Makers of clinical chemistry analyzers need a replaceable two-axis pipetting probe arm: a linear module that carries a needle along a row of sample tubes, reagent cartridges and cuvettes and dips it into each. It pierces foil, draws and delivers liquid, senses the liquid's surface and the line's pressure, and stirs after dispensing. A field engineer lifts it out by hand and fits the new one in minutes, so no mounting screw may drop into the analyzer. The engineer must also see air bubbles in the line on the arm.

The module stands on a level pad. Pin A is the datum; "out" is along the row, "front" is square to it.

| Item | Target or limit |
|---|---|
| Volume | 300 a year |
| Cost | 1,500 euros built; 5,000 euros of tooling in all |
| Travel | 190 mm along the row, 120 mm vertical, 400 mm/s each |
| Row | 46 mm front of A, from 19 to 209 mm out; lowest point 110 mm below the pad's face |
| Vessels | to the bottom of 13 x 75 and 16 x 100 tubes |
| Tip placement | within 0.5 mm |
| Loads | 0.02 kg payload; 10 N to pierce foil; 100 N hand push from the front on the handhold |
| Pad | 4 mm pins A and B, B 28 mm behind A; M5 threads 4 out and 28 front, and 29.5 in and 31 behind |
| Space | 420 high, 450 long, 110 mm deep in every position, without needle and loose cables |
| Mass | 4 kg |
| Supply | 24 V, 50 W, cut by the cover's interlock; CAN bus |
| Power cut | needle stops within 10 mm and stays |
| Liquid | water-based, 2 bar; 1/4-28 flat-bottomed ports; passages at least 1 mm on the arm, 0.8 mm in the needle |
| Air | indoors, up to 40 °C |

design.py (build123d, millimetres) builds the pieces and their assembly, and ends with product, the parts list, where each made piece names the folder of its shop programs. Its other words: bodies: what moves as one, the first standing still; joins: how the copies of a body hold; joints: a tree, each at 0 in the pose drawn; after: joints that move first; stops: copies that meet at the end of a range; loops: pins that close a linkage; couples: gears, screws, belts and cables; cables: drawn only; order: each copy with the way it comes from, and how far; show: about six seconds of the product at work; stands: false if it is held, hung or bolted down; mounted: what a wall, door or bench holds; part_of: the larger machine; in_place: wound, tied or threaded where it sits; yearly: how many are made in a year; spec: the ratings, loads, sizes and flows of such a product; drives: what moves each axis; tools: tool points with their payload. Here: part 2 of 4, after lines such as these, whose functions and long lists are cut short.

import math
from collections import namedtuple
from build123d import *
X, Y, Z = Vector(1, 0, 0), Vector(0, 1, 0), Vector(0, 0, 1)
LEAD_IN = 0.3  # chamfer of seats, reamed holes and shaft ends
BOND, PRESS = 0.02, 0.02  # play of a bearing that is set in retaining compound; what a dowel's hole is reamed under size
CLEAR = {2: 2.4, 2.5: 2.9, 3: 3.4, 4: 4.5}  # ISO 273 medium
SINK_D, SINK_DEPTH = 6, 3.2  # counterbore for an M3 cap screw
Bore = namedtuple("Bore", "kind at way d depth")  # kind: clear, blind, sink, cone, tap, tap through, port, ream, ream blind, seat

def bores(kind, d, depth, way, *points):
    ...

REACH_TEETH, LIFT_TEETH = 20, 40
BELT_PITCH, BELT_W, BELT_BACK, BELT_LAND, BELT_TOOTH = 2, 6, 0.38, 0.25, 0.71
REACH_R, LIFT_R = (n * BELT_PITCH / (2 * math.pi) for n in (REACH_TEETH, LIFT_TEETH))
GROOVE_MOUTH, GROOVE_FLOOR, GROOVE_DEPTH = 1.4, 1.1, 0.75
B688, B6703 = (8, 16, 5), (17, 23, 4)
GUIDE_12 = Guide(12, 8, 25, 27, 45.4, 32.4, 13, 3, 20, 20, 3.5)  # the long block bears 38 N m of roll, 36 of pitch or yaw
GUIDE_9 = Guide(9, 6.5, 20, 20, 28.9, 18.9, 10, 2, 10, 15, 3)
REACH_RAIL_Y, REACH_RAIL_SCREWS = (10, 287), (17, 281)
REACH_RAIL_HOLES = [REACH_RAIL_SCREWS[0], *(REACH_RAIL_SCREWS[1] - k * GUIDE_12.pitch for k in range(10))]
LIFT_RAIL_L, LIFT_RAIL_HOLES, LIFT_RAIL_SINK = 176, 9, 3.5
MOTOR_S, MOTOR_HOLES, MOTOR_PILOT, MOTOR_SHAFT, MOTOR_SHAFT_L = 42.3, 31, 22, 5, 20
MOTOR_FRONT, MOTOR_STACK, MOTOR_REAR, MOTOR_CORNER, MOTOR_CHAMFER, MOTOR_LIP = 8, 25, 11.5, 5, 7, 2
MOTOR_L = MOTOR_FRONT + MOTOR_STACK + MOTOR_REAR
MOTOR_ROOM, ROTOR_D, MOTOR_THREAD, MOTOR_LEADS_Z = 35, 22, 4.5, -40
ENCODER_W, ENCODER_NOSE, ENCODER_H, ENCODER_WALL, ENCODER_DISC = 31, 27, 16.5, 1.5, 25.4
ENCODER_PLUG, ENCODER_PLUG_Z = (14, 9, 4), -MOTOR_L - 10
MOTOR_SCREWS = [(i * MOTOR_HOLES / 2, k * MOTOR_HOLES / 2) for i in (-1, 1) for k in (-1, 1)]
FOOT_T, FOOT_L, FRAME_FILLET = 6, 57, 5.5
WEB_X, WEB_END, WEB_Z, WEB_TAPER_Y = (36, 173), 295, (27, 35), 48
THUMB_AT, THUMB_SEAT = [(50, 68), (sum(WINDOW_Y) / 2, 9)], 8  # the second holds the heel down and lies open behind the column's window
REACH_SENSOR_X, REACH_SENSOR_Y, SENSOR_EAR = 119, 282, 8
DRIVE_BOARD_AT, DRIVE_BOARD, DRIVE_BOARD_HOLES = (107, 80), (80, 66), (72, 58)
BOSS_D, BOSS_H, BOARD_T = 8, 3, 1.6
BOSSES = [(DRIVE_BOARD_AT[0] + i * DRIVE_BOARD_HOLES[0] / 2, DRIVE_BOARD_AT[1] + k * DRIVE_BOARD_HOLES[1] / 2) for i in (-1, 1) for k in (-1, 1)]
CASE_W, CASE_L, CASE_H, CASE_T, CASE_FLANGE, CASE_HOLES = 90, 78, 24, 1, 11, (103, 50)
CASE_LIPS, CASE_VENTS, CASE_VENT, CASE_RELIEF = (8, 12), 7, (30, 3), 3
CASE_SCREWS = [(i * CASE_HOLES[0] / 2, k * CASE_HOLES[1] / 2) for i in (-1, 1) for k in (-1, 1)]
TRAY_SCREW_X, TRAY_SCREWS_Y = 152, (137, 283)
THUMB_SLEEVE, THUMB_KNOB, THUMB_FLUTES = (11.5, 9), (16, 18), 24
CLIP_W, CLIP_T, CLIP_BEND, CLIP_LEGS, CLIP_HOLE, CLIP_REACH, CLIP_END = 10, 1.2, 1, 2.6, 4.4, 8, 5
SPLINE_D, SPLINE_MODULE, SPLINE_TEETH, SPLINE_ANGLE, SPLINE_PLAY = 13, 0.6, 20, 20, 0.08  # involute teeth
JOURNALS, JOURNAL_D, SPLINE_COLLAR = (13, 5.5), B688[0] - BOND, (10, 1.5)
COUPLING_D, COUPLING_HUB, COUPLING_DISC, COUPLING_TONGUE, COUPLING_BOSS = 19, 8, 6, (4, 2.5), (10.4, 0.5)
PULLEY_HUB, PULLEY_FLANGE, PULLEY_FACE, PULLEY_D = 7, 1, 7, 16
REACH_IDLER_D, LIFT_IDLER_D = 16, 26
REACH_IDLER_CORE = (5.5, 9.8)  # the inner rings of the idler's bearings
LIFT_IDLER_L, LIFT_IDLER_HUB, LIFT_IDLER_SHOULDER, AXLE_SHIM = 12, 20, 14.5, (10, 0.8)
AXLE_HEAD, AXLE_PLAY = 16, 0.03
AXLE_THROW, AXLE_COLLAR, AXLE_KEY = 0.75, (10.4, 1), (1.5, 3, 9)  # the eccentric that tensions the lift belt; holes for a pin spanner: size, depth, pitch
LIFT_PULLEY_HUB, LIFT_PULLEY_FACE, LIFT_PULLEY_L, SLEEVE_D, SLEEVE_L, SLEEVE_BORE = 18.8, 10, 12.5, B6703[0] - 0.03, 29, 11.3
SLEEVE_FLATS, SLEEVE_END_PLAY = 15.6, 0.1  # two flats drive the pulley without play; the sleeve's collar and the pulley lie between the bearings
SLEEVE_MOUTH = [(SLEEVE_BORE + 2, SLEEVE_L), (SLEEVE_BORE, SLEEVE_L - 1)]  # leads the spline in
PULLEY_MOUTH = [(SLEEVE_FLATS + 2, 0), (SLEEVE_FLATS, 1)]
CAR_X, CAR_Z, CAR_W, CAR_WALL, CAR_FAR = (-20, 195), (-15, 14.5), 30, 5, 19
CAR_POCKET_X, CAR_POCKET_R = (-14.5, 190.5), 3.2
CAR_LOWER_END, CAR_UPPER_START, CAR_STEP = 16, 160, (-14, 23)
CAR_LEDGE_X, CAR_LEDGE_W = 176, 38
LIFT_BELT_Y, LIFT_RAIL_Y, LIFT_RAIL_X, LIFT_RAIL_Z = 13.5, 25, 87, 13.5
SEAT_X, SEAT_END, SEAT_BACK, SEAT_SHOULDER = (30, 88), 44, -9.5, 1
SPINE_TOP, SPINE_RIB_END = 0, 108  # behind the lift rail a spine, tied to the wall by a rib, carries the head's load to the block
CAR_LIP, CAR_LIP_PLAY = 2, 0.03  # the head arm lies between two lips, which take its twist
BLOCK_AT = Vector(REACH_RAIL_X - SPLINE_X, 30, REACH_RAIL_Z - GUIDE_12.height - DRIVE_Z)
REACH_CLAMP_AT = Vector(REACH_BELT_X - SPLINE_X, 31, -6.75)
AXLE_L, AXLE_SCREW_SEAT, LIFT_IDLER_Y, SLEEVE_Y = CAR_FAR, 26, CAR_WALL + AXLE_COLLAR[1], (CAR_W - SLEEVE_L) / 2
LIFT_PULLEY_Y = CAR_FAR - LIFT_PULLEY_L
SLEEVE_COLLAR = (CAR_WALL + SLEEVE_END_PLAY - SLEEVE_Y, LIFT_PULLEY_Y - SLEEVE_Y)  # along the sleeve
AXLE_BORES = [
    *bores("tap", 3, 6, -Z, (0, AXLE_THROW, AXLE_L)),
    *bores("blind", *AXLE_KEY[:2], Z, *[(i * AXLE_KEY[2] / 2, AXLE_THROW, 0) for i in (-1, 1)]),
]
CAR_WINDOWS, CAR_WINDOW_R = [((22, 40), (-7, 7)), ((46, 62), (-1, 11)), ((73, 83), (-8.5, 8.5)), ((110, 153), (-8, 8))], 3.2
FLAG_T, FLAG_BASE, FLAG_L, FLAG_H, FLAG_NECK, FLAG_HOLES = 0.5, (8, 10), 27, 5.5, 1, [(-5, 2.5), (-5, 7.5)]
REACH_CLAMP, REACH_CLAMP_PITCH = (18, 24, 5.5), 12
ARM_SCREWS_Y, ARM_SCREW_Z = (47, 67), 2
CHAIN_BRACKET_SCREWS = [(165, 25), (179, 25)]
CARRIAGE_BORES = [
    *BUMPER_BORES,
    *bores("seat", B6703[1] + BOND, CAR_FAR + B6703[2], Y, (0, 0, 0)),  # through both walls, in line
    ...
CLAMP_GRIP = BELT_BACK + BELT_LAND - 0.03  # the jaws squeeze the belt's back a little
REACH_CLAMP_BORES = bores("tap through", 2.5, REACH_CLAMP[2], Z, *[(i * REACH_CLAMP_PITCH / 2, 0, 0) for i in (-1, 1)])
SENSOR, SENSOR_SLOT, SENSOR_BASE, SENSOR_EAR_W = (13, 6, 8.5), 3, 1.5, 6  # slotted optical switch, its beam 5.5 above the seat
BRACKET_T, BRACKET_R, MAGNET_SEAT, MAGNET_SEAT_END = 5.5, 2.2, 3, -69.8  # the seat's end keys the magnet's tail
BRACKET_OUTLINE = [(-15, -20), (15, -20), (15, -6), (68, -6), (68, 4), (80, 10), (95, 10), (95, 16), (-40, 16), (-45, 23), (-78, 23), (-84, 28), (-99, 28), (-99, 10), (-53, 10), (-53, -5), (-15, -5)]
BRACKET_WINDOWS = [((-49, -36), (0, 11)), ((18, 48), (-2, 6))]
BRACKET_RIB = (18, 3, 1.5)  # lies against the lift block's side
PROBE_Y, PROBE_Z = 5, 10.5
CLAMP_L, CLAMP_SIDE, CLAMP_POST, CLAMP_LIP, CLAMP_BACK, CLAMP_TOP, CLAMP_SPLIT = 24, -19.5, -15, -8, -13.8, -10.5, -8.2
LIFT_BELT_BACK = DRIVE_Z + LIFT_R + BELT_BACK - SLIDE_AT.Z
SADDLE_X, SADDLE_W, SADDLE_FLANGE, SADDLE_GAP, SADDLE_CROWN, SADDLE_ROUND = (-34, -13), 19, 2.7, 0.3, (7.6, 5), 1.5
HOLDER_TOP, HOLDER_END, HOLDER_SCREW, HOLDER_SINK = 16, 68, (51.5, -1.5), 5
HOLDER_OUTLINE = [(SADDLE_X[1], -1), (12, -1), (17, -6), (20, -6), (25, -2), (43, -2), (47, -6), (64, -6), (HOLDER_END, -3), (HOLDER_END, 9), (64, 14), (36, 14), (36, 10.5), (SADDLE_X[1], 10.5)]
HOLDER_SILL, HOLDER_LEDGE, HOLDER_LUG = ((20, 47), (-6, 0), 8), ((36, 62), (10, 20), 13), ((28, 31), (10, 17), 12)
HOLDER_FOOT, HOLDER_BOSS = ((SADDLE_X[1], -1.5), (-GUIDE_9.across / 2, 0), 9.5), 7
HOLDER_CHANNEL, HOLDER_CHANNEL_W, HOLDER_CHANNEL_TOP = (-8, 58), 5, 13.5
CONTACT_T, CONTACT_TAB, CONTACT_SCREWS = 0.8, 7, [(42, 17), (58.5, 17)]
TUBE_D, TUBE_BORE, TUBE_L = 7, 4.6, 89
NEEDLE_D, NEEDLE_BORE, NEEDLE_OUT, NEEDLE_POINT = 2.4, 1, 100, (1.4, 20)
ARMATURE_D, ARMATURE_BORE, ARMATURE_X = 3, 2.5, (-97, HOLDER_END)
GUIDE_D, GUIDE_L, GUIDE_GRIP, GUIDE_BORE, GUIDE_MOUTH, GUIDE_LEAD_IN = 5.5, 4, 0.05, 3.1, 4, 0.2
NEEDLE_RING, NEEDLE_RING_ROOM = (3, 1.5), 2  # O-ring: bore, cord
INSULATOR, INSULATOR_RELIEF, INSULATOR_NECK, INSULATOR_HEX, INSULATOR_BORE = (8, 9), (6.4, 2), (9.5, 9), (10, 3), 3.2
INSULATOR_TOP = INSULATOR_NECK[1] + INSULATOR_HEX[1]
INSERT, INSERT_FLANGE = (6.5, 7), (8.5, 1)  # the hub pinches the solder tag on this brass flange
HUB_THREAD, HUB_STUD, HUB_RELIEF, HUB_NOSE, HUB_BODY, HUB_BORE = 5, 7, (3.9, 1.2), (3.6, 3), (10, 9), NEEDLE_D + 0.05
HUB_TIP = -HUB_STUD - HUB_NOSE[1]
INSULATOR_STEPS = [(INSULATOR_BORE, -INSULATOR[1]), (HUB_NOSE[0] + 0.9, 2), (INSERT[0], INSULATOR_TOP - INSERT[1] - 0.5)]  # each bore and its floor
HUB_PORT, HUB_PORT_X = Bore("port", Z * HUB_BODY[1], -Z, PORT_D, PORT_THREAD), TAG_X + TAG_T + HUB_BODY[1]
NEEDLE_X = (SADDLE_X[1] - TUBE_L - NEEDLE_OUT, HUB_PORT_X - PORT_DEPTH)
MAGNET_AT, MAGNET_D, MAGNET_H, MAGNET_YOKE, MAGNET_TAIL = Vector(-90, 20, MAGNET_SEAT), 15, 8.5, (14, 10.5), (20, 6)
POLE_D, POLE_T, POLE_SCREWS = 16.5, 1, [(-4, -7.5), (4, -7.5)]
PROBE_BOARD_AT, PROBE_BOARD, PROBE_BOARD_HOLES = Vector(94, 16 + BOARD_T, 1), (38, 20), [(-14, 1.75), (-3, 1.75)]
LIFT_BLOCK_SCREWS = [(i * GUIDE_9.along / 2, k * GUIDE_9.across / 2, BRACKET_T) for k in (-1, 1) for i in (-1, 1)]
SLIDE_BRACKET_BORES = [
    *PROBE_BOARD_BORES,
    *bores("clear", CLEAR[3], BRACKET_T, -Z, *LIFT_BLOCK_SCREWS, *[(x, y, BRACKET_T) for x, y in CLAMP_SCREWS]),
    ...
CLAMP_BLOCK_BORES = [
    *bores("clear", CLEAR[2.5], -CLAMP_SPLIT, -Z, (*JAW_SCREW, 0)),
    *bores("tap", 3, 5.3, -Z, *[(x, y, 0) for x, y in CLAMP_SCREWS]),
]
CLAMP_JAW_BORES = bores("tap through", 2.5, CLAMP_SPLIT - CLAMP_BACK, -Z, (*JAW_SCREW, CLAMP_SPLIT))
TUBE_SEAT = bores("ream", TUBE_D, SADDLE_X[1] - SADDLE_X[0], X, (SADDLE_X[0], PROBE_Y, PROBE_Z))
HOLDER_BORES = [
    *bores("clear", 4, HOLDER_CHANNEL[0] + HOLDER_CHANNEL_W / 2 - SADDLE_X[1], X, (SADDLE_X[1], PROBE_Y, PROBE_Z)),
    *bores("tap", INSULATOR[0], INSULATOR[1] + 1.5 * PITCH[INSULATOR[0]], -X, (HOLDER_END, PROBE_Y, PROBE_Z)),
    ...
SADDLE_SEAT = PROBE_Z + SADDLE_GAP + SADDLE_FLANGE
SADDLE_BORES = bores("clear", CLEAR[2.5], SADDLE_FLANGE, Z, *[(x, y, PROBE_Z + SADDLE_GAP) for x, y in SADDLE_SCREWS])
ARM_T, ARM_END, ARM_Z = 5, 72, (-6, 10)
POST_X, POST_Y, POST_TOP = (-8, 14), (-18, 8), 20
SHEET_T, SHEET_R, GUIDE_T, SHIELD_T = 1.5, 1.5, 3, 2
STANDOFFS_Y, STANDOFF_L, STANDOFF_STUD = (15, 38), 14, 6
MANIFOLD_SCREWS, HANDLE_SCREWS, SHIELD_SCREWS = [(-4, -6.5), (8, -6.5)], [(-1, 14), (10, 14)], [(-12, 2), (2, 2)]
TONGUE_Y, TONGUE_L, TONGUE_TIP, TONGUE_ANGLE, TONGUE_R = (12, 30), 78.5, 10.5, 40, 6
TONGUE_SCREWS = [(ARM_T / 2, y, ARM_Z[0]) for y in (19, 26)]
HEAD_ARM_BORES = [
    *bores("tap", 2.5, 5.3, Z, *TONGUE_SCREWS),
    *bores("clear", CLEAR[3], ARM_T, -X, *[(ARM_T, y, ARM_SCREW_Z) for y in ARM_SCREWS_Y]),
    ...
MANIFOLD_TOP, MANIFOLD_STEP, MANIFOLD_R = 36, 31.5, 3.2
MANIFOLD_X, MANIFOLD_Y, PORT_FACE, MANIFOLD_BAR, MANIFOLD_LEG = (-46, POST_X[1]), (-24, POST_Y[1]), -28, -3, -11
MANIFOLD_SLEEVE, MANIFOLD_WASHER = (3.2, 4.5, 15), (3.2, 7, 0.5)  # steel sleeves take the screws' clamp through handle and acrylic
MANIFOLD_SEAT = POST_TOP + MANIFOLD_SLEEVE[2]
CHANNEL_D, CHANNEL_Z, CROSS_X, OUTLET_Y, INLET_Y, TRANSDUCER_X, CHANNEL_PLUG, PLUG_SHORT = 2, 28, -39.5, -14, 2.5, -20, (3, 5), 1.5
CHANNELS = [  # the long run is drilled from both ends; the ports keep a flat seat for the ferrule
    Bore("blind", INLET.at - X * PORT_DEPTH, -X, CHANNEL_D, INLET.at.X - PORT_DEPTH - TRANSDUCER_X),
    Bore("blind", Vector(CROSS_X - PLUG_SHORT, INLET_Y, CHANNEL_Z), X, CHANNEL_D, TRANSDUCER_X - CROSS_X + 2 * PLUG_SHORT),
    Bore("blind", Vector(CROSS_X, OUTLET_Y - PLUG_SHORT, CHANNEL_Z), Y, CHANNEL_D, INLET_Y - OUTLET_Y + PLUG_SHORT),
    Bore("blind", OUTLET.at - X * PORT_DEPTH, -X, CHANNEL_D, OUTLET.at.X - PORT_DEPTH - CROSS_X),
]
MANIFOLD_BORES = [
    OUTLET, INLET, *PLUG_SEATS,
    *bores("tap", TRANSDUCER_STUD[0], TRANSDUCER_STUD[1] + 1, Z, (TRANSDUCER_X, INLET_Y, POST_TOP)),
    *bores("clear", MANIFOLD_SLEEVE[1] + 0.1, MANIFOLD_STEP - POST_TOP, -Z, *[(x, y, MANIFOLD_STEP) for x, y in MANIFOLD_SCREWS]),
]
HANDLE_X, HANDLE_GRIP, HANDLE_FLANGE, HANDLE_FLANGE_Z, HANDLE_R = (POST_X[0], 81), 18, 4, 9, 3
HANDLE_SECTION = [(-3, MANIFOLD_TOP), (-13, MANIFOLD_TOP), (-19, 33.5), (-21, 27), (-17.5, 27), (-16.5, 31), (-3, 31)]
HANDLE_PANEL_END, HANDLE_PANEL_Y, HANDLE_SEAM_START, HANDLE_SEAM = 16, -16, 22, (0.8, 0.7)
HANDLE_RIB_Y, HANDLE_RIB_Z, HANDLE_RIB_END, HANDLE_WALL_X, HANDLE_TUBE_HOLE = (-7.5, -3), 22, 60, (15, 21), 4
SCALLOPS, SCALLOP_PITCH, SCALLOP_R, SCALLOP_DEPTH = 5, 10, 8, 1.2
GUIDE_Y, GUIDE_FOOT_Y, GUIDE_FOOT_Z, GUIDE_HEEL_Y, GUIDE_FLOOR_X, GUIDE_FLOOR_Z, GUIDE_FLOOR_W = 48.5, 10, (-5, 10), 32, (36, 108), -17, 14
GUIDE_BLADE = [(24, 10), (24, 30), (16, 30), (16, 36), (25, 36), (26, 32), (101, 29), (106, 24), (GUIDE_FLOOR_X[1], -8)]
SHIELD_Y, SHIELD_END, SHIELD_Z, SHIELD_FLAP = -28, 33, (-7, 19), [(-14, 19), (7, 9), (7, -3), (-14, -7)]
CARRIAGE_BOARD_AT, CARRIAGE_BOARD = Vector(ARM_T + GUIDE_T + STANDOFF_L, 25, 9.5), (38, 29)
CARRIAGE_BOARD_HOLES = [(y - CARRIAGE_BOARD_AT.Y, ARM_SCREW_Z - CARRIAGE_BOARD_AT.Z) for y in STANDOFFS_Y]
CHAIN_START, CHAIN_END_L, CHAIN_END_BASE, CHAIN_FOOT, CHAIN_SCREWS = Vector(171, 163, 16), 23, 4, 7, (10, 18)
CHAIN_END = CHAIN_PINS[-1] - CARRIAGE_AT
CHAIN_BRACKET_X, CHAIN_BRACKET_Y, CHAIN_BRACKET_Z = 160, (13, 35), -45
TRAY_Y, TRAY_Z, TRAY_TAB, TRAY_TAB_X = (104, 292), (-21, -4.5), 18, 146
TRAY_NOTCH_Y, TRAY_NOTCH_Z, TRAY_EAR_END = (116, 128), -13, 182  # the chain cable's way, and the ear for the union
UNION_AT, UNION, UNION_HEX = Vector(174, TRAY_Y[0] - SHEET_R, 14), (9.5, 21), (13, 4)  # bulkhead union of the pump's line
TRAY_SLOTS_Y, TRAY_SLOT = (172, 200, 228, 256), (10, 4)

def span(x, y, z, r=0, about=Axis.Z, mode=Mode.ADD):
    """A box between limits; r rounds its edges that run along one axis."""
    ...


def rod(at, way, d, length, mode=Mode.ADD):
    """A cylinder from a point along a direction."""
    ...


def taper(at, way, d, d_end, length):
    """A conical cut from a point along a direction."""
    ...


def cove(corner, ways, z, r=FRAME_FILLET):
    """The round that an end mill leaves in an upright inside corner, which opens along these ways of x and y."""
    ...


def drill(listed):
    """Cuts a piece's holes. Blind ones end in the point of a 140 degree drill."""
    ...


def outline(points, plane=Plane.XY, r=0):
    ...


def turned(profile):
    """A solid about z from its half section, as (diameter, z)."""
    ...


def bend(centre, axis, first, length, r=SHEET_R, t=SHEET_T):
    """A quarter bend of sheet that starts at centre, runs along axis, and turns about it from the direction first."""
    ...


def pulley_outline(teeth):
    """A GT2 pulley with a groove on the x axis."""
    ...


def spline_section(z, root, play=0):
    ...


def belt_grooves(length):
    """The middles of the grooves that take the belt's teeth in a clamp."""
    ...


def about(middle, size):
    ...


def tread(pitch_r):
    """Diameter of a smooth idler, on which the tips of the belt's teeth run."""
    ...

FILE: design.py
def idler_rim(d, pitch_r, middle):
    a, b = about(middle, PULLEY_FACE)
    return [(d, a - PULLEY_FLANGE), (d, a), (tread(pitch_r), a), (tread(pitch_r), b), (d, b), (d, b + PULLEY_FLANGE)]


def idler_seat(size, shoulder, end, way):
    """Half section of a bearing's seat, from an idler's end inward to the shoulder of the outer ring."""
    seat, floor = size[1] + BOND, end + way * size[2]
    return [(seat + 2 * LEAD_IN, end), (seat, end + way * LEAD_IN), (seat, floor), (shoulder, floor)]


# ================================================================ carriage
def arm_groove():
    return (CAR_X[1], CAR_X[1] + CAR_LIP), (0, CAR_LEDGE_W), (ARM_Z[0] - CAR_LIP_PLAY, ARM_Z[1] + CAR_LIP_PLAY)


def make_carriage():
    with BuildPart() as carriage:
        plan = [(CAR_X[0], 0), (CAR_X[1], 0), (CAR_X[1], CAR_LEDGE_W), (CAR_LEDGE_X, CAR_LEDGE_W), (CAR_LEDGE_X - CAR_LEDGE_W + CAR_W, CAR_W), (CAR_STEP[0], CAR_W), CAR_STEP, (CAR_X[0], CAR_STEP[1])]
        with BuildSketch(Plane.XY.offset(CAR_Z[0])) as sketch:
            Polygon(*plan, align=None)
            fillet([sketch.vertices().sort_by_distance(p)[0] for p in (plan[4], CAR_STEP)], CAR_POCKET_R)
        extrude(amount=CAR_Z[1] - CAR_Z[0])
        span(CAR_POCKET_X, (CAR_WALL, CAR_FAR), CAR_Z, CAR_POCKET_R, mode=Mode.SUBTRACT)
        span((CAR_LOWER_END, CAR_UPPER_START), (CAR_WALL, CAR_W), CAR_Z, mode=Mode.SUBTRACT)
        span((CAR_X[1], CAR_X[1] + CAR_LIP), (0, CAR_LEDGE_W), CAR_Z)
        span(*arm_groove(), mode=Mode.SUBTRACT)
        # the lift rail's seat and reference shoulder
        span((CAR_X[0], CAR_X[1] + CAR_LIP), (LIFT_RAIL_Y - GUIDE_9.w / 2, CAR_LEDGE_W), (LIFT_RAIL_Z, CAR_Z[1]), mode=Mode.SUBTRACT)
        # seat of the reach block, with its reference shoulder and the belt clamp's floor
        span(SEAT_X, (CAR_WALL, SEAT_END), (SEAT_BACK, REACH_CLAMP_AT.Z))
        span((SEAT_X[0], BLOCK_AT.X + GUIDE_12.block_w / 2), (CAR_WALL, SEAT_END), (SEAT_BACK, BLOCK_AT.Z))
        span((SEAT_X[0], BLOCK_AT.X - GUIDE_12.block_w / 2), (CAR_FAR, SEAT_END), (SEAT_BACK, SEAT_SHOULDER))
        span((SEAT_X[1], CAR_UPPER_START), (CAR_FAR, CAR_W), (CAR_Z[0], SPINE_TOP))
        span((SEAT_X[1], SPINE_RIB_END), (CAR_WALL, CAR_FAR), (SEAT_BACK, SPINE_TOP))
        for corner, ways, top in (((SPINE_RIB_END, CAR_WALL), (1, 1), SPINE_TOP), ((SPINE_RIB_END, CAR_FAR), (1, -1), SPINE_TOP), ((SEAT_X[1], CAR_WALL), (-1, 1), SPINE_TOP),
                                  ((SEAT_X[1], CAR_W), (1, 1), REACH_CLAMP_AT.Z), ((BLOCK_AT.X + GUIDE_12.block_w / 2, CAR_WALL), (1, 1), BLOCK_AT.Z)):
            cove(corner, ways, (SEAT_BACK, top), CAR_POCKET_R)
        for x, z in CAR_WINDOWS:
            span(x, (0, CAR_WALL), z, CAR_WINDOW_R, Axis.Y, Mode.SUBTRACT)
        drill(CARRIAGE_BORES)
    return carriage.part


def sleeve_ends():
    """Half sections of the sleeve's outside, from its tips to the collar."""
    tip, (near, far) = SLEEVE_D - 1, SLEEVE_COLLAR
    return ([(tip, end), (SLEEVE_D, end + way), (SLEEVE_D, collar), (LIFT_PULLEY_HUB, collar)] for end, way, collar in ((0, 1, near), (SLEEVE_L, -1, far)))


def sleeve_flats():
    return [(about(0, SLEEVE_D), (k * SLEEVE_FLATS / 2, k * LIFT_PULLEY_HUB / 2), (SLEEVE_COLLAR[1], SLEEVE_L)) for k in (-1, 1)]


def make_spline_sleeve():
    near, far = sleeve_ends()
    with BuildPart() as sleeve:
        add(turned([(0, 0), *near, *far[::-1], *SLEEVE_MOUTH, (0, SLEEVE_MOUTH[-1][1])]))
        extrude(spline_section(0, SLEEVE_BORE, SPLINE_PLAY), amount=SLEEVE_L, dir=Z, mode=Mode.SUBTRACT)
        for flat in sleeve_flats():
            span(*flat, mode=Mode.SUBTRACT)
    return sleeve.part


def make_lift_pulley():
    with BuildPart() as pulley:
        rod((0, 0, 0), Z, LIFT_PULLEY_HUB, LIFT_PULLEY_L)
        extrude(outline(pulley_outline(LIFT_TEETH), Plane.XY.offset(LIFT_BELT_Y - LIFT_PULLEY_Y - LIFT_PULLEY_FACE / 2)), amount=LIFT_PULLEY_FACE, dir=Z)
        with BuildSketch():
            Circle(B6703[0] / 2)
            Rectangle(LIFT_PULLEY_HUB, SLEEVE_FLATS, mode=Mode.INTERSECT)
        extrude(amount=LIFT_PULLEY_L, mode=Mode.SUBTRACT)
        add(turned([(0, 0), *PULLEY_MOUTH, (0, PULLEY_MOUTH[-1][1])]), mode=Mode.SUBTRACT)
    return pulley.part


def make_lift_idler():
    rim = idler_rim(LIFT_IDLER_D, LIFT_R, LIFT_BELT_Y - LIFT_IDLER_Y)
    top, bottom = idler_seat(B688, LIFT_IDLER_SHOULDER, LIFT_IDLER_L, -1), idler_seat(B688, LIFT_IDLER_SHOULDER, 0, 1)
    return turned([(LIFT_IDLER_HUB, 0), (LIFT_IDLER_HUB, rim[0][1]), *rim, *top, *bottom[::-1]])


def axle_journal():
    """Half section of the eccentric's journal and collar, from its tail to its head."""
    return [(JOURNAL_D - 2 * LEAD_IN, AXLE_L), (JOURNAL_D, AXLE_L - LEAD_IN), (JOURNAL_D, LIFT_IDLER_Y), (AXLE_COLLAR[0], LIFT_IDLER_Y), (AXLE_COLLAR[0], CAR_WALL)]


def make_lift_idler_axle():
    with BuildPart() as axle:
        rod((0, AXLE_THROW, 0), Z, AXLE_HEAD - AXLE_PLAY, CAR_WALL)
        chamfer(axle.edges().group_by(Axis.Z)[0], LEAD_IN)
        add(turned([(0, AXLE_L), *axle_journal(), (0, CAR_WALL)]))
        drill(AXLE_BORES)
    return axle.part


def make_reach_clamp():
    length, width, height = REACH_CLAMP
    with BuildPart() as clamp:
        span(about(0, length), about(0, width), (0, height), 1)
        span(about(0, BELT_W + 1), about(0, width), (0, CLAMP_GRIP), mode=Mode.SUBTRACT)
        for y in belt_grooves(width):
            span(about(0, BELT_W + 1), about(y, GROOVE_MOUTH), (0, CLAMP_GRIP + GROOVE_DEPTH), mode=Mode.SUBTRACT)
        drill(REACH_CLAMP_BORES)
    return clamp.part


def make_home_flag():
    t, r = FLAG_T, FLAG_T
    with BuildPart() as flag:
        span((-FLAG_BASE[0], -t / 2 - r), (0, FLAG_BASE[1]), (-t, 0))
        bend((-t / 2 - r, 0, -t - r), Y, Z, FLAG_BASE[1], r, t)
        span(about(0, t), (0, FLAG_BASE[1]), (-FLAG_H, -t - r))
        span(about(0, t), (0, FLAG_L), (-FLAG_H, -FLAG_NECK))
        drill(bores("clear", CLEAR[2], t, -Z, *FLAG_HOLES))
    return flag.part


# ================================================================ slide and probe
def make_slide_bracket():
    with BuildPart() as bracket:
        extrude(outline(BRACKET_OUTLINE, r=BRACKET_R), amount=BRACKET_T, dir=Z)
        for x, y in BRACKET_WINDOWS:
            span(x, y, (0, BRACKET_T), BRACKET_R, mode=Mode.SUBTRACT)
        span((MAGNET_AT.X - MAGNET_D, MAGNET_SEAT_END), about(MAGNET_AT.Y, 2 * MAGNET_D), (MAGNET_SEAT, BRACKET_T), mode=Mode.SUBTRACT)
        length, width, height = BRACKET_RIB
        span(about(0, length), (GUIDE_9.block_w / 2, GUIDE_9.block_w / 2 + width), (-height, 0))
        drill(SLIDE_BRACKET_BORES)
    return bracket.part


def make_clamp_block():
    with BuildPart() as block:
        span(about(0, CLAMP_L), (CLAMP_SIDE, CLAMP_TOP), (CLAMP_SPLIT, 0))
        span(about(0, CLAMP_L), (CLAMP_POST + 0.1, CLAMP_LIP), (round(LIFT_BELT_BACK, 2), CLAMP_SPLIT))
        drill(CLAMP_BLOCK_BORES)
    return block.part


def make_clamp_jaw():
    face = round(LIFT_BELT_BACK - CLAMP_GRIP, 2)
    with BuildPart() as jaw:
        span(about(0, CLAMP_L), (CLAMP_SIDE, CLAMP_POST), (CLAMP_BACK, CLAMP_SPLIT))
        span(about(0, CLAMP_L), (CLAMP_POST, CLAMP_LIP), (CLAMP_BACK, face))
        for x in belt_grooves(CLAMP_L):
            span(about(x, GROOVE_MOUTH), (CLAMP_POST, CLAMP_LIP), (face - GROOVE_DEPTH, face), mode=Mode.SUBTRACT)
        drill(CLAMP_JAW_BORES)
    return jaw.part


def make_probe_holder():
    with BuildPart() as holder:
        span(SADDLE_X, about(PROBE_Y, SADDLE_W), (BRACKET_T, PROBE_Z))
        drill(TUBE_SEAT)
        extrude(outline(HOLDER_OUTLINE, Plane.XY.offset(BRACKET_T)), amount=HOLDER_TOP - BRACKET_T, dir=Z)
        for x, y, top in (HOLDER_SILL, HOLDER_LEDGE, HOLDER_LUG, HOLDER_FOOT):
            span(x, y, (BRACKET_T, top))
        rod(LIFT_BLOCK_SCREWS[0], Z, HOLDER_BOSS, HOLDER_FOOT[2] - BRACKET_T)
        with BuildSketch(Plane.XY.offset(BRACKET_T)):  # the needle lies free in this channel
            with Locations((sum(HOLDER_CHANNEL) / 2, PROBE_Y)):
                SlotOverall(HOLDER_CHANNEL[1] - HOLDER_CHANNEL[0], HOLDER_CHANNEL_W)
        extrude(amount=HOLDER_CHANNEL_TOP - BRACKET_T, mode=Mode.SUBTRACT)
        drill(HOLDER_BORES)
    return holder.part


def make_saddle():
    with BuildPart() as saddle:
        span(SADDLE_X, about(PROBE_Y, SADDLE_CROWN[0]), (PROBE_Z + SADDLE_GAP, PROBE_Z + SADDLE_CROWN[1]))
        fillet(saddle.edges().filter_by(Axis.X).group_by(Axis.Z)[-1], SADDLE_ROUND)
        span(SADDLE_X, about(PROBE_Y, SADDLE_W), (PROBE_Z + SADDLE_GAP, SADDLE_SEAT))
        rod((SADDLE_X[0], PROBE_Y, PROBE_Z), X, TUBE_D, SADDLE_X[1] - SADDLE_X[0], Mode.SUBTRACT)
        drill(SADDLE_BORES)
    return saddle.part


def guide_seats():
    """Half sections of the tube's two counterbores, from its ends inward."""
    return ([(GUIDE_D + 2 * GUIDE_LEAD_IN, end), (GUIDE_D, end + way * GUIDE_LEAD_IN), (GUIDE_D, end + way * depth), (TUBE_BORE, end + way * depth)]
            for end, way, depth in ((0, 1, GUIDE_L), (TUBE_L, -1, GUIDE_L + NEEDLE_RING_ROOM)))


def make_probe_tube():
    tip, (mouth, top) = TUBE_D - 2 * LEAD_IN, guide_seats()
    return turned([(tip, 0), (TUBE_D, LEAD_IN), (TUBE_D, TUBE_L - LEAD_IN), (tip, TUBE_L), *top, *mouth[::-1]])


def make_needle():
    length, (tip, cone) = NEEDLE_X[1] - NEEDLE_X[0], NEEDLE_POINT
    return turned([(NEEDLE_BORE, 0), (tip, 0), (NEEDLE_D, cone), (NEEDLE_D, length), (NEEDLE_BORE, length)])


def make_needle_sleeve():
    return make_ring(ARMATURE_BORE, ARMATURE_D, ARMATURE_X[1] - ARMATURE_X[0])


def make_needle_guide():
    d = GUIDE_D + GUIDE_GRIP
    return turned([(GUIDE_BORE, 0), (d, 0), (d, GUIDE_L), (GUIDE_MOUTH, GUIDE_L), (GUIDE_BORE, GUIDE_L - (GUIDE_MOUTH - GUIDE_BORE) / 2)])


def stud(d, length, relief):
    """Half section of a threaded stud with its relief, from its tip to the shoulder at z = 0."""
    neck, width = relief
    return [(d - 2 * LEAD_IN, -length), (d, LEAD_IN - length), (d, -width), (neck, -width), (neck, 0)]


def hexagon(across_flats, height, z=0):
    with BuildSketch(Plane.XY.offset(z)) as flats:
        RegularPolygon(across_flats / 2, 6, major_radius=False)
    extrude(flats.sketch, amount=height)


def make_insulator():
    with BuildPart() as insulator:
        add(turned([(0, -INSULATOR[1]), *stud(*INSULATOR, INSULATOR_RELIEF), (INSULATOR_NECK[0], 0), INSULATOR_NECK, (0, INSULATOR_NECK[1])]))
        hexagon(*INSULATOR_HEX, INSULATOR_NECK[1])
        for d, floor in INSULATOR_STEPS:
            rod((0, 0, floor), Z, d, INSULATOR_TOP - floor, Mode.SUBTRACT)
        taper((0, 0, INSULATOR_TOP), -Z, INSERT[0] + 2 * LEAD_IN, INSERT[0], LEAD_IN)
    return insulator.part


def hub_stud():
    """Half section from the tip of the nose, where the needle is welded, to the hexagon."""
    return [(HUB_NOSE[0], HUB_TIP), (HUB_NOSE[0], -HUB_STUD), *stud(HUB_THREAD, HUB_STUD, HUB_RELIEF)]


def make_needle_hub():
    with BuildPart() as hub:
        hexagon(*HUB_BODY)
        add(turned([(0, HUB_TIP), *hub_stud(), (0, 0)]))
        rod(HUB_PORT.at, -Z, HUB_BORE, HUB_BODY[1] - HUB_TIP, Mode.SUBTRACT)
        drill([HUB_PORT])
    return hub.part


def make_pole_plate():
    with BuildPart() as plate:
        with BuildSketch():
            Circle(POLE_D / 2)
            Rectangle(*MAGNET_YOKE, align=(Align.CENTER, Align.MAX))
            with Locations(*POLE_SCREWS):
                Circle(CLEAR[2] / 2, mode=Mode.SUBTRACT)
        extrude(amount=POLE_T)
    return plate.part


def make_contact_plate():
    (x0, x1), y, t = HOLDER_LEDGE[0], (HOLDER_OUTLINE[-4][1] + 0.3, HOLDER_LEDGE[1][1]), CONTACT_T
    with BuildPart() as plate:
        span((x0, x1), y, (0, t))
        bend((x0, y[0], -t), Y, -X, y[1] - y[0], t, t)
        span((x0 - 2 * t, x0 - t), y, (t - CONTACT_TAB, -t))
        drill(bores("clear", CLEAR[2], t, Z, *CONTACT_SCREWS))
    return plate.part


# ================================================================ head
def make_head_arm():
    with BuildPart() as arm:
        span((0, ARM_T), (POST_Y[1], ARM_END), ARM_Z)
        span(POST_X, POST_Y, (ARM_Z[0], POST_TOP))
        drill(HEAD_ARM_BORES)
    return arm.part

def make_manifold():
    (x0, x1), (y0, y1) = MANIFOLD_X, MANIFOLD_Y
    plan = [(x0, y0), (PORT_FACE, y0), (PORT_FACE, MANIFOLD_BAR), (POST_X[0], MANIFOLD_BAR), (POST_X[0], MANIFOLD_LEG), (x1, MANIFOLD_LEG), (x1, y1), (x0 + 3, y1), (x0, y1 - 3)]
    with BuildPart() as manifold:
        with BuildSketch(Plane.XY.offset(POST_TOP)) as sketch:
            Polygon(*plan, align=None)
            fillet([sketch.vertices().sort_by_distance(p)[0] for p in plan[2:4]], MANIFOLD_R)
        extrude(amount=MANIFOLD_TOP - POST_TOP)
        span((POST_X[0] - MANIFOLD_R, x1), (MANIFOLD_LEG, MANIFOLD_BAR), (MANIFOLD_STEP, MANIFOLD_TOP), mode=Mode.SUBTRACT)
        drill(MANIFOLD_BORES + CHANNELS)
    return manifold.part


def make_channel_plug():
    with BuildPart() as plug:
        rod((0, 0, 0), Z, *CHANNEL_PLUG)
    return plug.part


def make_handle():
    side = POST_Y[0] - HANDLE_FLANGE
    with BuildPart() as handle:
        extrude(outline(HANDLE_SECTION, Plane.YZ.offset(HANDLE_GRIP), 0.8), amount=HANDLE_X[1] - HANDLE_GRIP, dir=X)
        span((HANDLE_GRIP - 10, HANDLE_X[1]), (side - 1, HANDLE_SECTION[0][0]), (0, MANIFOLD_TOP), HANDLE_R, mode=Mode.INTERSECT)
        for k in range(SCALLOPS):
            rod((HANDLE_X[1] - (k + 1) * SCALLOP_PITCH, HANDLE_SECTION[3][0] + SCALLOP_DEPTH - SCALLOP_R, 0), Z, 2 * SCALLOP_R, MANIFOLD_TOP, Mode.SUBTRACT)
        with BuildSketch(Plane.YZ.offset(HANDLE_X[0])) as foot:
            Polygon((MANIFOLD_BAR - 0.3, MANIFOLD_TOP), (side, MANIFOLD_TOP), (side, HANDLE_FLANGE_Z), (POST_Y[0], HANDLE_FLANGE_Z), (POST_Y[0], MANIFOLD_STEP), (MANIFOLD_BAR - 0.3, MANIFOLD_STEP), align=None)
            fillet(foot.vertices().sort_by_distance((side, MANIFOLD_TOP))[0], HANDLE_R)
        extrude(amount=HANDLE_GRIP + HANDLE_R - HANDLE_X[0])
        fillet(handle.edges().filter_by(Axis.Y).group_by(Axis.Z)[0], HANDLE_R)
        # a wall and a rib under the grip carry the hand
        roof, (near, far) = HANDLE_SECTION[-1][1], HANDLE_WALL_X
        span(HANDLE_WALL_X, (POST_Y[0], HANDLE_RIB_Y[1]), (HANDLE_RIB_Z, MANIFOLD_STEP))
        extrude(outline([(near, HANDLE_RIB_Z), (far, HANDLE_RIB_Z), (HANDLE_RIB_END, roof), (near, roof)], Plane.XZ.offset(-HANDLE_RIB_Y[0])), amount=HANDLE_RIB_Y[1] - HANDLE_RIB_Y[0], dir=Y)
        rod((near, OUTLET_Y, CHANNEL_Z), X, HANDLE_TUBE_HOLE, far - near, Mode.SUBTRACT)
        # the sunk panel round the screws, and the seam along the grip
        span((HANDLE_X[0], HANDLE_PANEL_END), (HANDLE_PANEL_Y, MANIFOLD_BAR), (MANIFOLD_SEAT, MANIFOLD_TOP), mode=Mode.SUBTRACT)
        span((HANDLE_SEAM_START, HANDLE_X[1]), about(HANDLE_SECTION[1][0], HANDLE_SEAM[0]), (MANIFOLD_TOP - HANDLE_SEAM[1], MANIFOLD_TOP), mode=Mode.SUBTRACT)
        drill(bores("clear", MANIFOLD_SLEEVE[1] + 0.2, MANIFOLD_SEAT - MANIFOLD_STEP, -Z, *[(x, y, MANIFOLD_SEAT) for x, y in MANIFOLD_SCREWS]))
        drill(bores("clear", CLEAR[3], HANDLE_FLANGE, Y, *[(x, side, z) for x, z in HANDLE_SCREWS]))
    return handle.part


def make_cable_guide():
    t = r = GUIDE_T
    root, low, high = ARM_T + t + r, GUIDE_FLOOR_Z + t + r, GUIDE_FOOT_Z[1]
    with BuildPart() as guide:
        extrude(outline([(root, low), (root, high), *GUIDE_BLADE, (GUIDE_FLOOR_X[1], low)], Plane.XZ.offset(-GUIDE_Y)), amount=t, dir=Y)
        bend((root, GUIDE_Y - r, low), Z, Y, high - low, r, t)
        span((ARM_T, ARM_T + t), (GUIDE_FOOT_Y, GUIDE_Y - r), GUIDE_FOOT_Z)
        span((ARM_T, ARM_T + t), (GUIDE_HEEL_Y, GUIDE_Y - r), (low, high))
        bend((GUIDE_FLOOR_X[0], GUIDE_Y - r, low), X, -Z, GUIDE_FLOOR_X[1] - GUIDE_FLOOR_X[0], r, t)
        span(GUIDE_FLOOR_X, (GUIDE_Y + t - GUIDE_FLOOR_W, GUIDE_Y - r), (GUIDE_FLOOR_Z, GUIDE_FLOOR_Z + t))
        drill(bores("clear", CLEAR[3], t, X, *[(ARM_T, y, ARM_SCREW_Z) for y in STANDOFFS_Y]))
    return guide.part


def make_tongue():
    t, r = SHEET_T, TONGUE_R
    heel = Vector(TONGUE_L, TONGUE_Y[0], ARM_Z[0] + r)
    with BuildPart() as tongue:
        span((-1, TONGUE_L), TONGUE_Y, (ARM_Z[0] - t, ARM_Z[0]))
        revolve(tongue.faces().sort_by(Axis.X)[-1], Axis(heel, -Y), TONGUE_ANGLE)
        way = X.rotate(Axis.Y, -TONGUE_ANGLE)
        extrude(tongue.faces().filter_by(Plane(heel, z_dir=way))[0], amount=TONGUE_TIP, dir=way)
        drill(bores("clear", CLEAR[2.5], t, -Z, *TONGUE_SCREWS))
    return tongue.part


def shield_faces():
    """The shield's flap as (y, z) and its side as (x, z), each from the bend."""
    y, x = SHIELD_Y + SHIELD_T, POST_X[0] + SHIELD_T
    low, high = SHIELD_Z
    return [(y, high), *SHIELD_FLAP, (y, low)], [(x, high), (SHIELD_END, high), (SHIELD_END, low + 3), (SHIELD_END - 3, low), (x, low)]


def make_shield():
    flap, side = shield_faces()
    with BuildPart() as shield:
        extrude(outline(flap, Plane.YZ.offset(POST_X[0])), amount=SHIELD_T, dir=-X)
        bend((side[0][0], flap[0][0], SHIELD_Z[0]), Z, -X, SHIELD_Z[1] - SHIELD_Z[0], SHIELD_T, SHIELD_T)
        extrude(outline(side, Plane.XZ.offset(-SHIELD_Y)), amount=SHIELD_T, dir=-Y)
        drill(bores("clear", CLEAR[3], SHIELD_T, -X, *[(POST_X[0], y, z) for y, z in SHIELD_SCREWS]))
    return shield.part


def make_chain_bracket():
    t, r, face = SHEET_T, SHEET_R, CHAIN_END.X + CHAIN_FOOT
    with BuildPart() as bracket:
        span((CHAIN_BRACKET_X, face - r), CHAIN_BRACKET_Y, (CAR_Z[0] - t, CAR_Z[0]))
        bend((face - r, CHAIN_BRACKET_Y[0], CAR_Z[0] - t - r), Y, Z, CHAIN_BRACKET_Y[1] - CHAIN_BRACKET_Y[0])
        span((face, face + t), CHAIN_BRACKET_Y, (CHAIN_BRACKET_Z, CAR_Z[0] - t - r))
        drill(bores("clear", CLEAR[3], t, -Z, *[(x, y, CAR_Z[0]) for x, y in CHAIN_BRACKET_SCREWS]))
        drill(bores("clear", CLEAR[3], t, X, *[(face, CHAIN_END.Y - s, CHAIN_END.Z) for s in CHAIN_SCREWS]))
    return bracket.part


def tray_tabs():
    return [about(y, TRAY_TAB) for y in TRAY_SCREWS_Y]


def make_chain_tray():  # z = 0 is the web's back
    t, r, face = SHEET_T, SHEET_R, CHAIN_START.X - CHAIN_FOOT
    with BuildPart() as tray:
        span((face - t, face), TRAY_Y, TRAY_Z)
        for y in tray_tabs():
            span((face - t, face), y, (TRAY_Z[1], -t - r))
            bend((face - t - r, y[0], -t - r), Y, Z, TRAY_TAB)
            span((TRAY_TAB_X, face - t - r), y, (-t, 0))
        bend((face + r, TRAY_Y[0], TRAY_Z[0]), Z, -X, TRAY_Z[1] - TRAY_Z[0])
        span((face + r, TRAY_EAR_END), (UNION_AT.Y - t, UNION_AT.Y), TRAY_Z)
        rod(UNION_AT - Z * WEB_Z[0], -Y, UNION[0] + 0.3, t, Mode.SUBTRACT)
        span((face - t, face), TRAY_NOTCH_Y, (TRAY_NOTCH_Z, TRAY_Z[1]), mode=Mode.SUBTRACT)
        with BuildSketch(Plane.YZ.offset(face - t)):
            with Locations(*[(y, sum(TRAY_Z) / 2) for y in TRAY_SLOTS_Y]):
                SlotOverall(*TRAY_SLOT)
        extrude(amount=t, mode=Mode.SUBTRACT)
        drill(bores("clear", CLEAR[3], t, -Z, *[(TRAY_SCREW_X, y, 0) for y in TRAY_SCREWS_Y]))
        drill(bores("clear", CLEAR[3], t, -X, *[(face, CHAIN_START.Y - s, CHAIN_START.Z - WEB_Z[0]) for s in CHAIN_SCREWS]))
    return tray.part


def make_case():  # z = 0 is the outside of its floor
    t = r = CASE_T
    x, y, edge = CASE_W / 2 - t - r, CASE_L / 2 - t - r, CASE_W / 2
    side, lip = y - CASE_RELIEF, x - CASE_RELIEF
    with BuildPart() as case:
        span((0, x), (-side, side), (0, t))
        bend((x, -side, t + r), Y, X, 2 * side, r, t)
        span((edge - t, edge), (-side, side), (t + r, CASE_H - t - r))
        bend((edge + r, -side, CASE_H - t - r), Y, -X, 2 * side, r, t)
        span((edge + r, edge + CASE_FLANGE), (-side, side), (CASE_H - t, CASE_H))
        mirror(about=Plane.YZ)
        span((-lip, lip), (-y, y), (0, t))
        for way, first, height in zip((-1, 1), (-Y, -Z), CASE_LIPS):
            bend((-lip, way * y, t + r), X, first, 2 * lip, r, t)
            span((-lip, lip), (way * (y + r), way * CASE_L / 2), (t + r, height))
        with BuildSketch():
            with GridLocations(1, 2 * CASE_VENT[1], 1, CASE_VENTS):
                SlotOverall(*CASE_VENT)
        extrude(amount=t, mode=Mode.SUBTRACT)
        drill(bores("clear", CLEAR[3], t, -Z, *[(*p, CASE_H) for p in CASE_SCREWS]))
    return case.part


# ================================================================ boards
def bare_board(size, holes, d):
    with BuildPart() as board:
        with BuildSketch():
            Rectangle(*size)
            with Locations(*holes):
                Circle(d / 2, mode=Mode.SUBTRACT)
        extrude(amount=BOARD_T)
    return board.part


DRIVE_HOLES = [(x - DRIVE_BOARD_AT[0], y - DRIVE_BOARD_AT[1]) for x, y in BOSSES]


def make_drive_board():
    return bare_board(DRIVE_BOARD, DRIVE_HOLES, 3.2)


def make_carriage_board():
    return bare_board(CARRIAGE_BOARD, CARRIAGE_BOARD_HOLES, 3.2)


def make_probe_board():
    return bare_board(PROBE_BOARD, PROBE_BOARD_HOLES, 2.2)


# ================================================================ bought units
def motor_stack_section():
    with BuildSketch() as section:
        Rectangle(MOTOR_S, MOTOR_S)
        chamfer(section.vertices(), MOTOR_CHAMFER)
    return section.sketch


def motor_cap(face, thickness, way):
    """An end cap from its outer face inward; its corners reach over the stack's."""
    with BuildPart() as cap:
        span(about(0, MOTOR_S), about(0, MOTOR_S), (face, face + way * (thickness + MOTOR_LIP)), MOTOR_CORNER)
        extrude(Pos(0, 0, face + way * thickness) * motor_stack_section(), amount=MOTOR_LIP, dir=Z * way, mode=Mode.SUBTRACT)
        rod((0, 0, face + way * (thickness - 3)), Z * way, MOTOR_ROOM, 3, Mode.SUBTRACT)
    return cap.part


def make_motor_front_cap():
    with BuildPart() as cap:
        add(motor_cap(0, MOTOR_FRONT, -1))
        rod((0, 0, 0), Z, MOTOR_PILOT, 2)
        rod((0, 0, 2), -Z, MOTOR_SHAFT + 0.1, MOTOR_FRONT, Mode.SUBTRACT)
        for x, y in MOTOR_SCREWS:
            rod((x, y, 0), -Z, 3, MOTOR_THREAD, Mode.SUBTRACT)
    return cap.part


def make_motor_rear_cap():
    with BuildPart() as cap:
        add(motor_cap(-MOTOR_L, MOTOR_REAR, 1))
        rod((0, 0, -MOTOR_L), Z, MOTOR_SHAFT + 0.1, MOTOR_REAR, Mode.SUBTRACT)
        span((-4, 4), (-MOTOR_S / 2, 3 - MOTOR_S / 2), about(MOTOR_LEADS_Z, 2.5), mode=Mode.SUBTRACT)
        for x, y in MOTOR_SCREWS:  # the case screws' heads
            rod((x, y, -MOTOR_L), Z, 6, 3, Mode.SUBTRACT)
            rod((x, y, 0.8 - MOTOR_L), Z, 5, 2.2)
    return cap.part


def motor_slots():
    with BuildSketch() as slots:
        Circle(MOTOR_ROOM / 2 - 0.5)
        Circle(ROTOR_D / 2 + 1.5, mode=Mode.SUBTRACT)
        with PolarLocations(MOTOR_ROOM / 2.5, 8):
            Rectangle(MOTOR_ROOM / 4, 4, mode=Mode.SUBTRACT)
    return slots.sketch


def make_motor_stator():
    with BuildPart() as stator:
        with BuildSketch(Plane.XY.offset(-MOTOR_FRONT)):
            add(motor_stack_section())
            add(motor_slots(), mode=Mode.SUBTRACT)
            Circle(ROTOR_D / 2 + 0.15, mode=Mode.SUBTRACT)
            with PolarLocations(MOTOR_S / 2, 4):
                Circle(0.5, mode=Mode.SUBTRACT)
        extrude(amount=-MOTOR_STACK)
    return stator.part


def make_motor_winding():
    with BuildPart() as winding:
        for z, way in ((-MOTOR_FRONT, Z), (-MOTOR_FRONT - MOTOR_STACK, -Z)):
            rod((0, 0, z), way, MOTOR_ROOM - 1, 2.5)
            rod((0, 0, z), way, ROTOR_D + 3, 2.5, Mode.SUBTRACT)
        extrude(Pos(0, 0, -MOTOR_FRONT) * motor_slots(), amount=MOTOR_STACK, dir=-Z)
    return winding.part


def make_motor_rotor():
    tail = -MOTOR_L - ENCODER_H + 4
    with BuildPart() as rotor:
        add(turned([(0, tail), (MOTOR_SHAFT, tail), (MOTOR_SHAFT, MOTOR_SHAFT_L - LEAD_IN), (MOTOR_SHAFT - 2 * LEAD_IN, MOTOR_SHAFT_L), (0, MOTOR_SHAFT_L)]))
        rod((0, 0, -MOTOR_FRONT), -Z, ROTOR_D, MOTOR_STACK)
        rod((0, 0, 2.9 - MOTOR_FRONT), -Z, 8, MOTOR_STACK + 5.8)  # shoulders for its bearings
        span((MOTOR_SHAFT / 2 - 0.5, MOTOR_SHAFT), about(0, MOTOR_SHAFT), (5, MOTOR_SHAFT_L), mode=Mode.SUBTRACT)
    return rotor.part


def make_encoder_cover():
    with BuildPart() as cover:
        with BuildSketch(Plane.XY.offset(-MOTOR_L)) as plan:
            Circle(ENCODER_W / 2)
            Rectangle(ENCODER_W, ENCODER_NOSE, align=(Align.CENTER, Align.MAX))
            fillet(plan.vertices().group_by(Axis.Y)[0], 4)
        extrude(amount=-ENCODER_H)
        fillet(cover.edges().group_by(Axis.Z)[0], 1.2)
        rod((0, 0, -MOTOR_L - ENCODER_WALL), -Z, ENCODER_W - 2 * ENCODER_WALL, ENCODER_H - 2 * ENCODER_WALL, Mode.SUBTRACT)
        rod((0, 0, -MOTOR_L), -Z, MOTOR_SHAFT + 2, ENCODER_WALL, Mode.SUBTRACT)
        span((-6, 6), (-ENCODER_W / 2, -9), (ENCODER_PLUG_Z - 3, ENCODER_PLUG_Z + 4))  # the reader straddles the disc
        span((-6, 6), (-ENCODER_DISC / 2 - 0.5, -9), about(ENCODER_PLUG_Z, 1.5), mode=Mode.SUBTRACT)
        for x in (-11.5, 11.5):
            rod((x, 4.5 - ENCODER_NOSE, -MOTOR_L - ENCODER_H), Z, 4.5, 2, Mode.SUBTRACT)
            rod((x, 4.5 - ENCODER_NOSE, 0.5 - MOTOR_L - ENCODER_H), Z, 3.5, 1.5)
        span(about(0, ENCODER_PLUG[0]), (-ENCODER_NOSE - ENCODER_PLUG[1], -ENCODER_NOSE), about(ENCODER_PLUG_Z, ENCODER_PLUG[2]))
    return cover.part


def make_encoder_disc():
    z = ENCODER_PLUG_Z
    return turned([(MOTOR_SHAFT, z - 0.25), (ENCODER_DISC, z - 0.25), (ENCODER_DISC, z + 0.25), (10, z + 0.25), (10, z + 6), (MOTOR_SHAFT, z + 6)])


def rail_section(guide, play=0):
    w, waist, h = guide.w / 2 + play, guide.w * 0.415 + play, guide.h
    half = [(w, -play), (w, h * 0.45), (waist, h * 0.58), (waist, h * 0.68), (w, h * 0.8), (w, h * 0.95 + play), (w - h * 0.05, h + play)]
    return outline([*half, *[(-y, z) for y, z in half[::-1]]], Plane.YZ)


def make_reach_rail():  # tapped M4 from its mounting face
    with BuildPart() as rail:
        extrude(rail_section(GUIDE_12), amount=REACH_RAIL_Y[1] - REACH_RAIL_Y[0], dir=X)
        for y in REACH_RAIL_HOLES:
            rod((y - REACH_RAIL_Y[0], 0, 0), Z, 4, GUIDE_12.h, Mode.SUBTRACT)
    return rail.part


def make_lift_rail():
    with BuildPart() as rail:
        extrude(rail_section(GUIDE_9), amount=LIFT_RAIL_L / 2, dir=X, both=True)
        with Locations((0, 0, GUIDE_9.h)):
            with GridLocations(GUIDE_9.pitch, 1, LIFT_RAIL_HOLES, 1):
                CounterBoreHole(1.75, SINK_D / 2, LIFT_RAIL_SINK)
    return rail.part


def block_bores(guide):
    return bores("tap through", 3, guide.deep, -Z, *[(i * guide.along / 2, k * guide.across / 2, guide.height) for i in (-1, 1) for k in (-1, 1)])


def make_guide_block(guide):
    with BuildPart() as block:
        span(about(0, guide.steel_l), about(0, guide.block_w), (guide.gap, guide.height))
        span(about(0, guide.block_l), about(0, guide.block_w - 0.6), (guide.gap, guide.height - 0.4))
        extrude(rail_section(guide, 0.05), amount=guide.block_l, dir=X, both=True, mode=Mode.SUBTRACT)
        drill(block_bores(guide))
    return block.part


def make_belt(pitch_r, length):
    """Round two pulleys, at the origin and at x = length, with a tooth over the first."""
    arc = math.pi * pitch_r

    def place(s, h):
        s, r = s % (2 * (length + arc)), pitch_r + h
        back, s = divmod(s, length + arc)
        x, y = (s, r) if s < length else (length + r * math.sin((s - length) / pitch_r), r * math.cos((s - length) / pitch_r))
        return (length - x, -y) if back else (x, y)

    tooth = [(-0.62, -BELT_LAND), (-0.35, -BELT_LAND - BELT_TOOTH), (0.35, -BELT_LAND - BELT_TOOTH), (0.62, -BELT_LAND)]
    inside = [place(k * BELT_PITCH + u, h) for k in range(round(2 * (length + arc) / BELT_PITCH)) for u, h in tooth]
    with BuildPart() as belt:
        with BuildSketch():
            with Locations((length / 2, 0)):
                SlotCenterToCenter(length, 2 * (pitch_r + BELT_BACK))
            add(Face(Wire.make_polygon(inside[::-1])), mode=Mode.SUBTRACT)
        extrude(amount=BELT_W / 2, both=True)
    return belt.part


def make_reach_pulley():
    with BuildPart() as pulley:
        rod((0, 0, 0), Z, PULLEY_D, PULLEY_HUB + PULLEY_FLANGE)
        extrude(outline(pulley_outline(REACH_TEETH), Plane.XY.offset(PULLEY_HUB + PULLEY_FLANGE)), amount=PULLEY_FACE, dir=Z)
        rod((0, 0, PULLEY_HUB + PULLEY_FLANGE + PULLEY_FACE), Z, PULLEY_D, PULLEY_FLANGE)
        rod((0, 0, 0), Z, MOTOR_SHAFT, 2 * PULLEY_D, Mode.SUBTRACT)
        drill(PULLEY_BORES)
    return pulley.part


PULLEY_BORES = [Bore("tap through", way * PULLEY_D / 2 + Z * PULLEY_HUB / 2, -way, 3, PULLEY_D / 2 - 1.5) for way in (X, Y)]


def make_reach_idler():
    with BuildPart() as idler:
        extrude(outline(pulley_outline(REACH_TEETH)), amount=PULLEY_FACE / 2, both=True)
        for way in (Z, -Z):
            rod(way * PULLEY_FACE / 2, way, REACH_IDLER_D, PULLEY_FLANGE)
        rod((0, 0, -PULLEY_FACE), Z, REACH_IDLER_CORE[0] + 0.1, 2 * PULLEY_FACE, Mode.SUBTRACT)
    return idler.part


def make_coupling_hub(bore, boss):
    """An Oldham clamp hub; its tongue looks to +z."""
    with BuildPart() as hub:
        rod((0, 0, -COUPLING_HUB), Z, COUPLING_D, COUPLING_HUB + COUPLING_TONGUE[1])
        for k in (-1, 1):
            span(about(0, 2 * COUPLING_D), (k * COUPLING_TONGUE[0] / 2, k * COUPLING_D), (0, COUPLING_HUB), mode=Mode.SUBTRACT)
        if boss:
            rod((0, 0, -COUPLING_HUB), -Z, *COUPLING_BOSS)
        rod((0, 0, COUPLING_HUB), -Z, bore, 3 * COUPLING_HUB, Mode.SUBTRACT)
        span(about(0, 0.8), (0, COUPLING_D), (-COUPLING_HUB, -1), mode=Mode.SUBTRACT)
        rod((2.5, 6.5, -COUPLING_HUB / 2 - 0.5), X, 4.4, COUPLING_D, Mode.SUBTRACT)
        rod((2.5, 6.5, -COUPLING_HUB / 2 - 0.5), X, 3.8, 1.8)  # its clamp screw
    return hub.part


def make_coupling_disc():
    with BuildPart() as disc:
        rod((0, 0, 0), Z, COUPLING_D, COUPLING_DISC)
        span(about(0, COUPLING_D), about(0, COUPLING_TONGUE[0]), (0, COUPLING_TONGUE[1]), mode=Mode.SUBTRACT)
        span(about(0, COUPLING_TONGUE[0]), about(0, COUPLING_D), (COUPLING_DISC - COUPLING_TONGUE[1], COUPLING_DISC), mode=Mode.SUBTRACT)
        rod((0, 0, 0), Z, B688[0] + 0.5, COUPLING_DISC, Mode.SUBTRACT)
    return disc.part


def make_ring(bore, d, length):
    return turned([(bore, 0), (d, 0), (d, length), (bore, length)])


def make_inner_ring(size):
    bore, d, w = size
    return make_ring(bore, bore + 0.32 * (d - bore), w)


def make_outer_ring(size):
    bore, d, w = size
    shield, race = bore + 0.33 * (d - bore), d - 0.3 * (d - bore)
    return turned([(shield, 0.3), (race, 0.3), (race, 0), (d, 0), (d, w), (race, w), (race, w - 0.3), (shield, w - 0.3)])


def make_thumbscrew():
    (sleeve, low), (d, h) = THUMB_SLEEVE, THUMB_KNOB
    with BuildPart() as screw:
        add(turned([(0, 1 - FOOT_T), (5, 1 - FOOT_T), (5, -1), (5.6, -1), (5.6, 0.3 - FOOT_T), (THUMB_SEAT, 0.3 - FOOT_T), (THUMB_SEAT, 0), (sleeve, 0),
                    (sleeve, low), (d - 1, low), (d, low + 0.5), (d, low + h - 2), (d - 3, low + h), (0, low + h)]))
        with BuildSketch(Plane.XY.offset(low)):
            with PolarLocations(d / 2, THUMB_FLUTES):
                Circle(0.35)
        extrude(amount=h, mode=Mode.SUBTRACT)
        span(about(0, 8), about(0, 1.2), (low + h - 1.5, low + h), mode=Mode.SUBTRACT)
    return screw.part


def make_home_switch():
    w, length, h = SENSOR
    with BuildPart() as switch:
        span(about(0, w), about(0, length), (0, h))
        span(about(0, SENSOR_SLOT), about(0, length), (SENSOR_BASE, h), mode=Mode.SUBTRACT)
        span(about(0, SENSOR_EAR_W), (0, SENSOR_EAR + SENSOR_EAR_W / 2), (0, SENSOR_BASE), 1)
        rod((0, SENSOR_EAR, 0), Z, 3.2, SENSOR_BASE, Mode.SUBTRACT)
    return switch.part


MAGNET_BORES = [*bores("tap through", 3, 4, Z, (0, 0, 0)), *bores("tap through", 2, 5, -Z, *[(x, y, MAGNET_H) for x, y in POLE_SCREWS])]


def make_mixer_magnet():
    with BuildPart() as magnet:
        rod((0, 0, 0), Z, MAGNET_D, MAGNET_H)
        span(about(0, MAGNET_YOKE[0]), (-MAGNET_YOKE[1], -4), (0, MAGNET_H))
        span((0, MAGNET_TAIL[0]), (-MAGNET_TAIL[1], 0), (0, MAGNET_H))
        drill(MAGNET_BORES)
    return magnet.part


def make_plug(size):
    """A mated pair of keyed wire plugs, with its latch."""
    length, width, height = size
    with BuildPart() as plug:
        span((-length / 2, 0), about(0, width), (0, height - 1), 0.6, Axis.X)
        span((0, length / 2), about(0, width - 1), (0, height - 1.5), 0.6, Axis.X)
        span((-length / 5, length / 3), about(0, width / 3), (height - 1.5, height))
    return plug.part


def make_cable_clip(d):
    """Its lower leg lies on z = 0 with the screw at the origin; the cable runs along y."""
    r, b, arm = (d + CLIP_T) / 2, CLIP_BEND + CLIP_T / 2, CLIP_REACH + d / 2
    axis, upper = r + CLIP_T / 2, CLIP_LEGS - CLIP_T / 2
    fall = math.asin((axis - upper - b) / (r + b))
    knee = (r + b) * math.cos(fall) - arm
    with BuildPart() as clip:
        with BuildLine(Plane.XZ) as band:
            Line((CLIP_END, CLIP_T / 2), (-arm, CLIP_T / 2))
            CenterArc((-arm, axis), r, -90, -270 - math.degrees(fall))
            CenterArc((knee, upper + b), b, 180 - math.degrees(fall), 90 + math.degrees(fall))
            Line((knee, upper), (CLIP_END, upper))
        with BuildSketch(Plane((CLIP_END, 0, CLIP_T / 2), x_dir=Y, z_dir=-X)) as section:
            Rectangle(CLIP_W, CLIP_T)
        sweep(section.sketch, band.line)
        rod((0, 0, 0), Z, CLIP_HOLE, CLIP_LEGS, Mode.SUBTRACT)
        fillet(clip.edges().filter_by(Axis.Z).group_by(Axis.X)[-1], 0.4 * CLIP_W)
    return clip.part
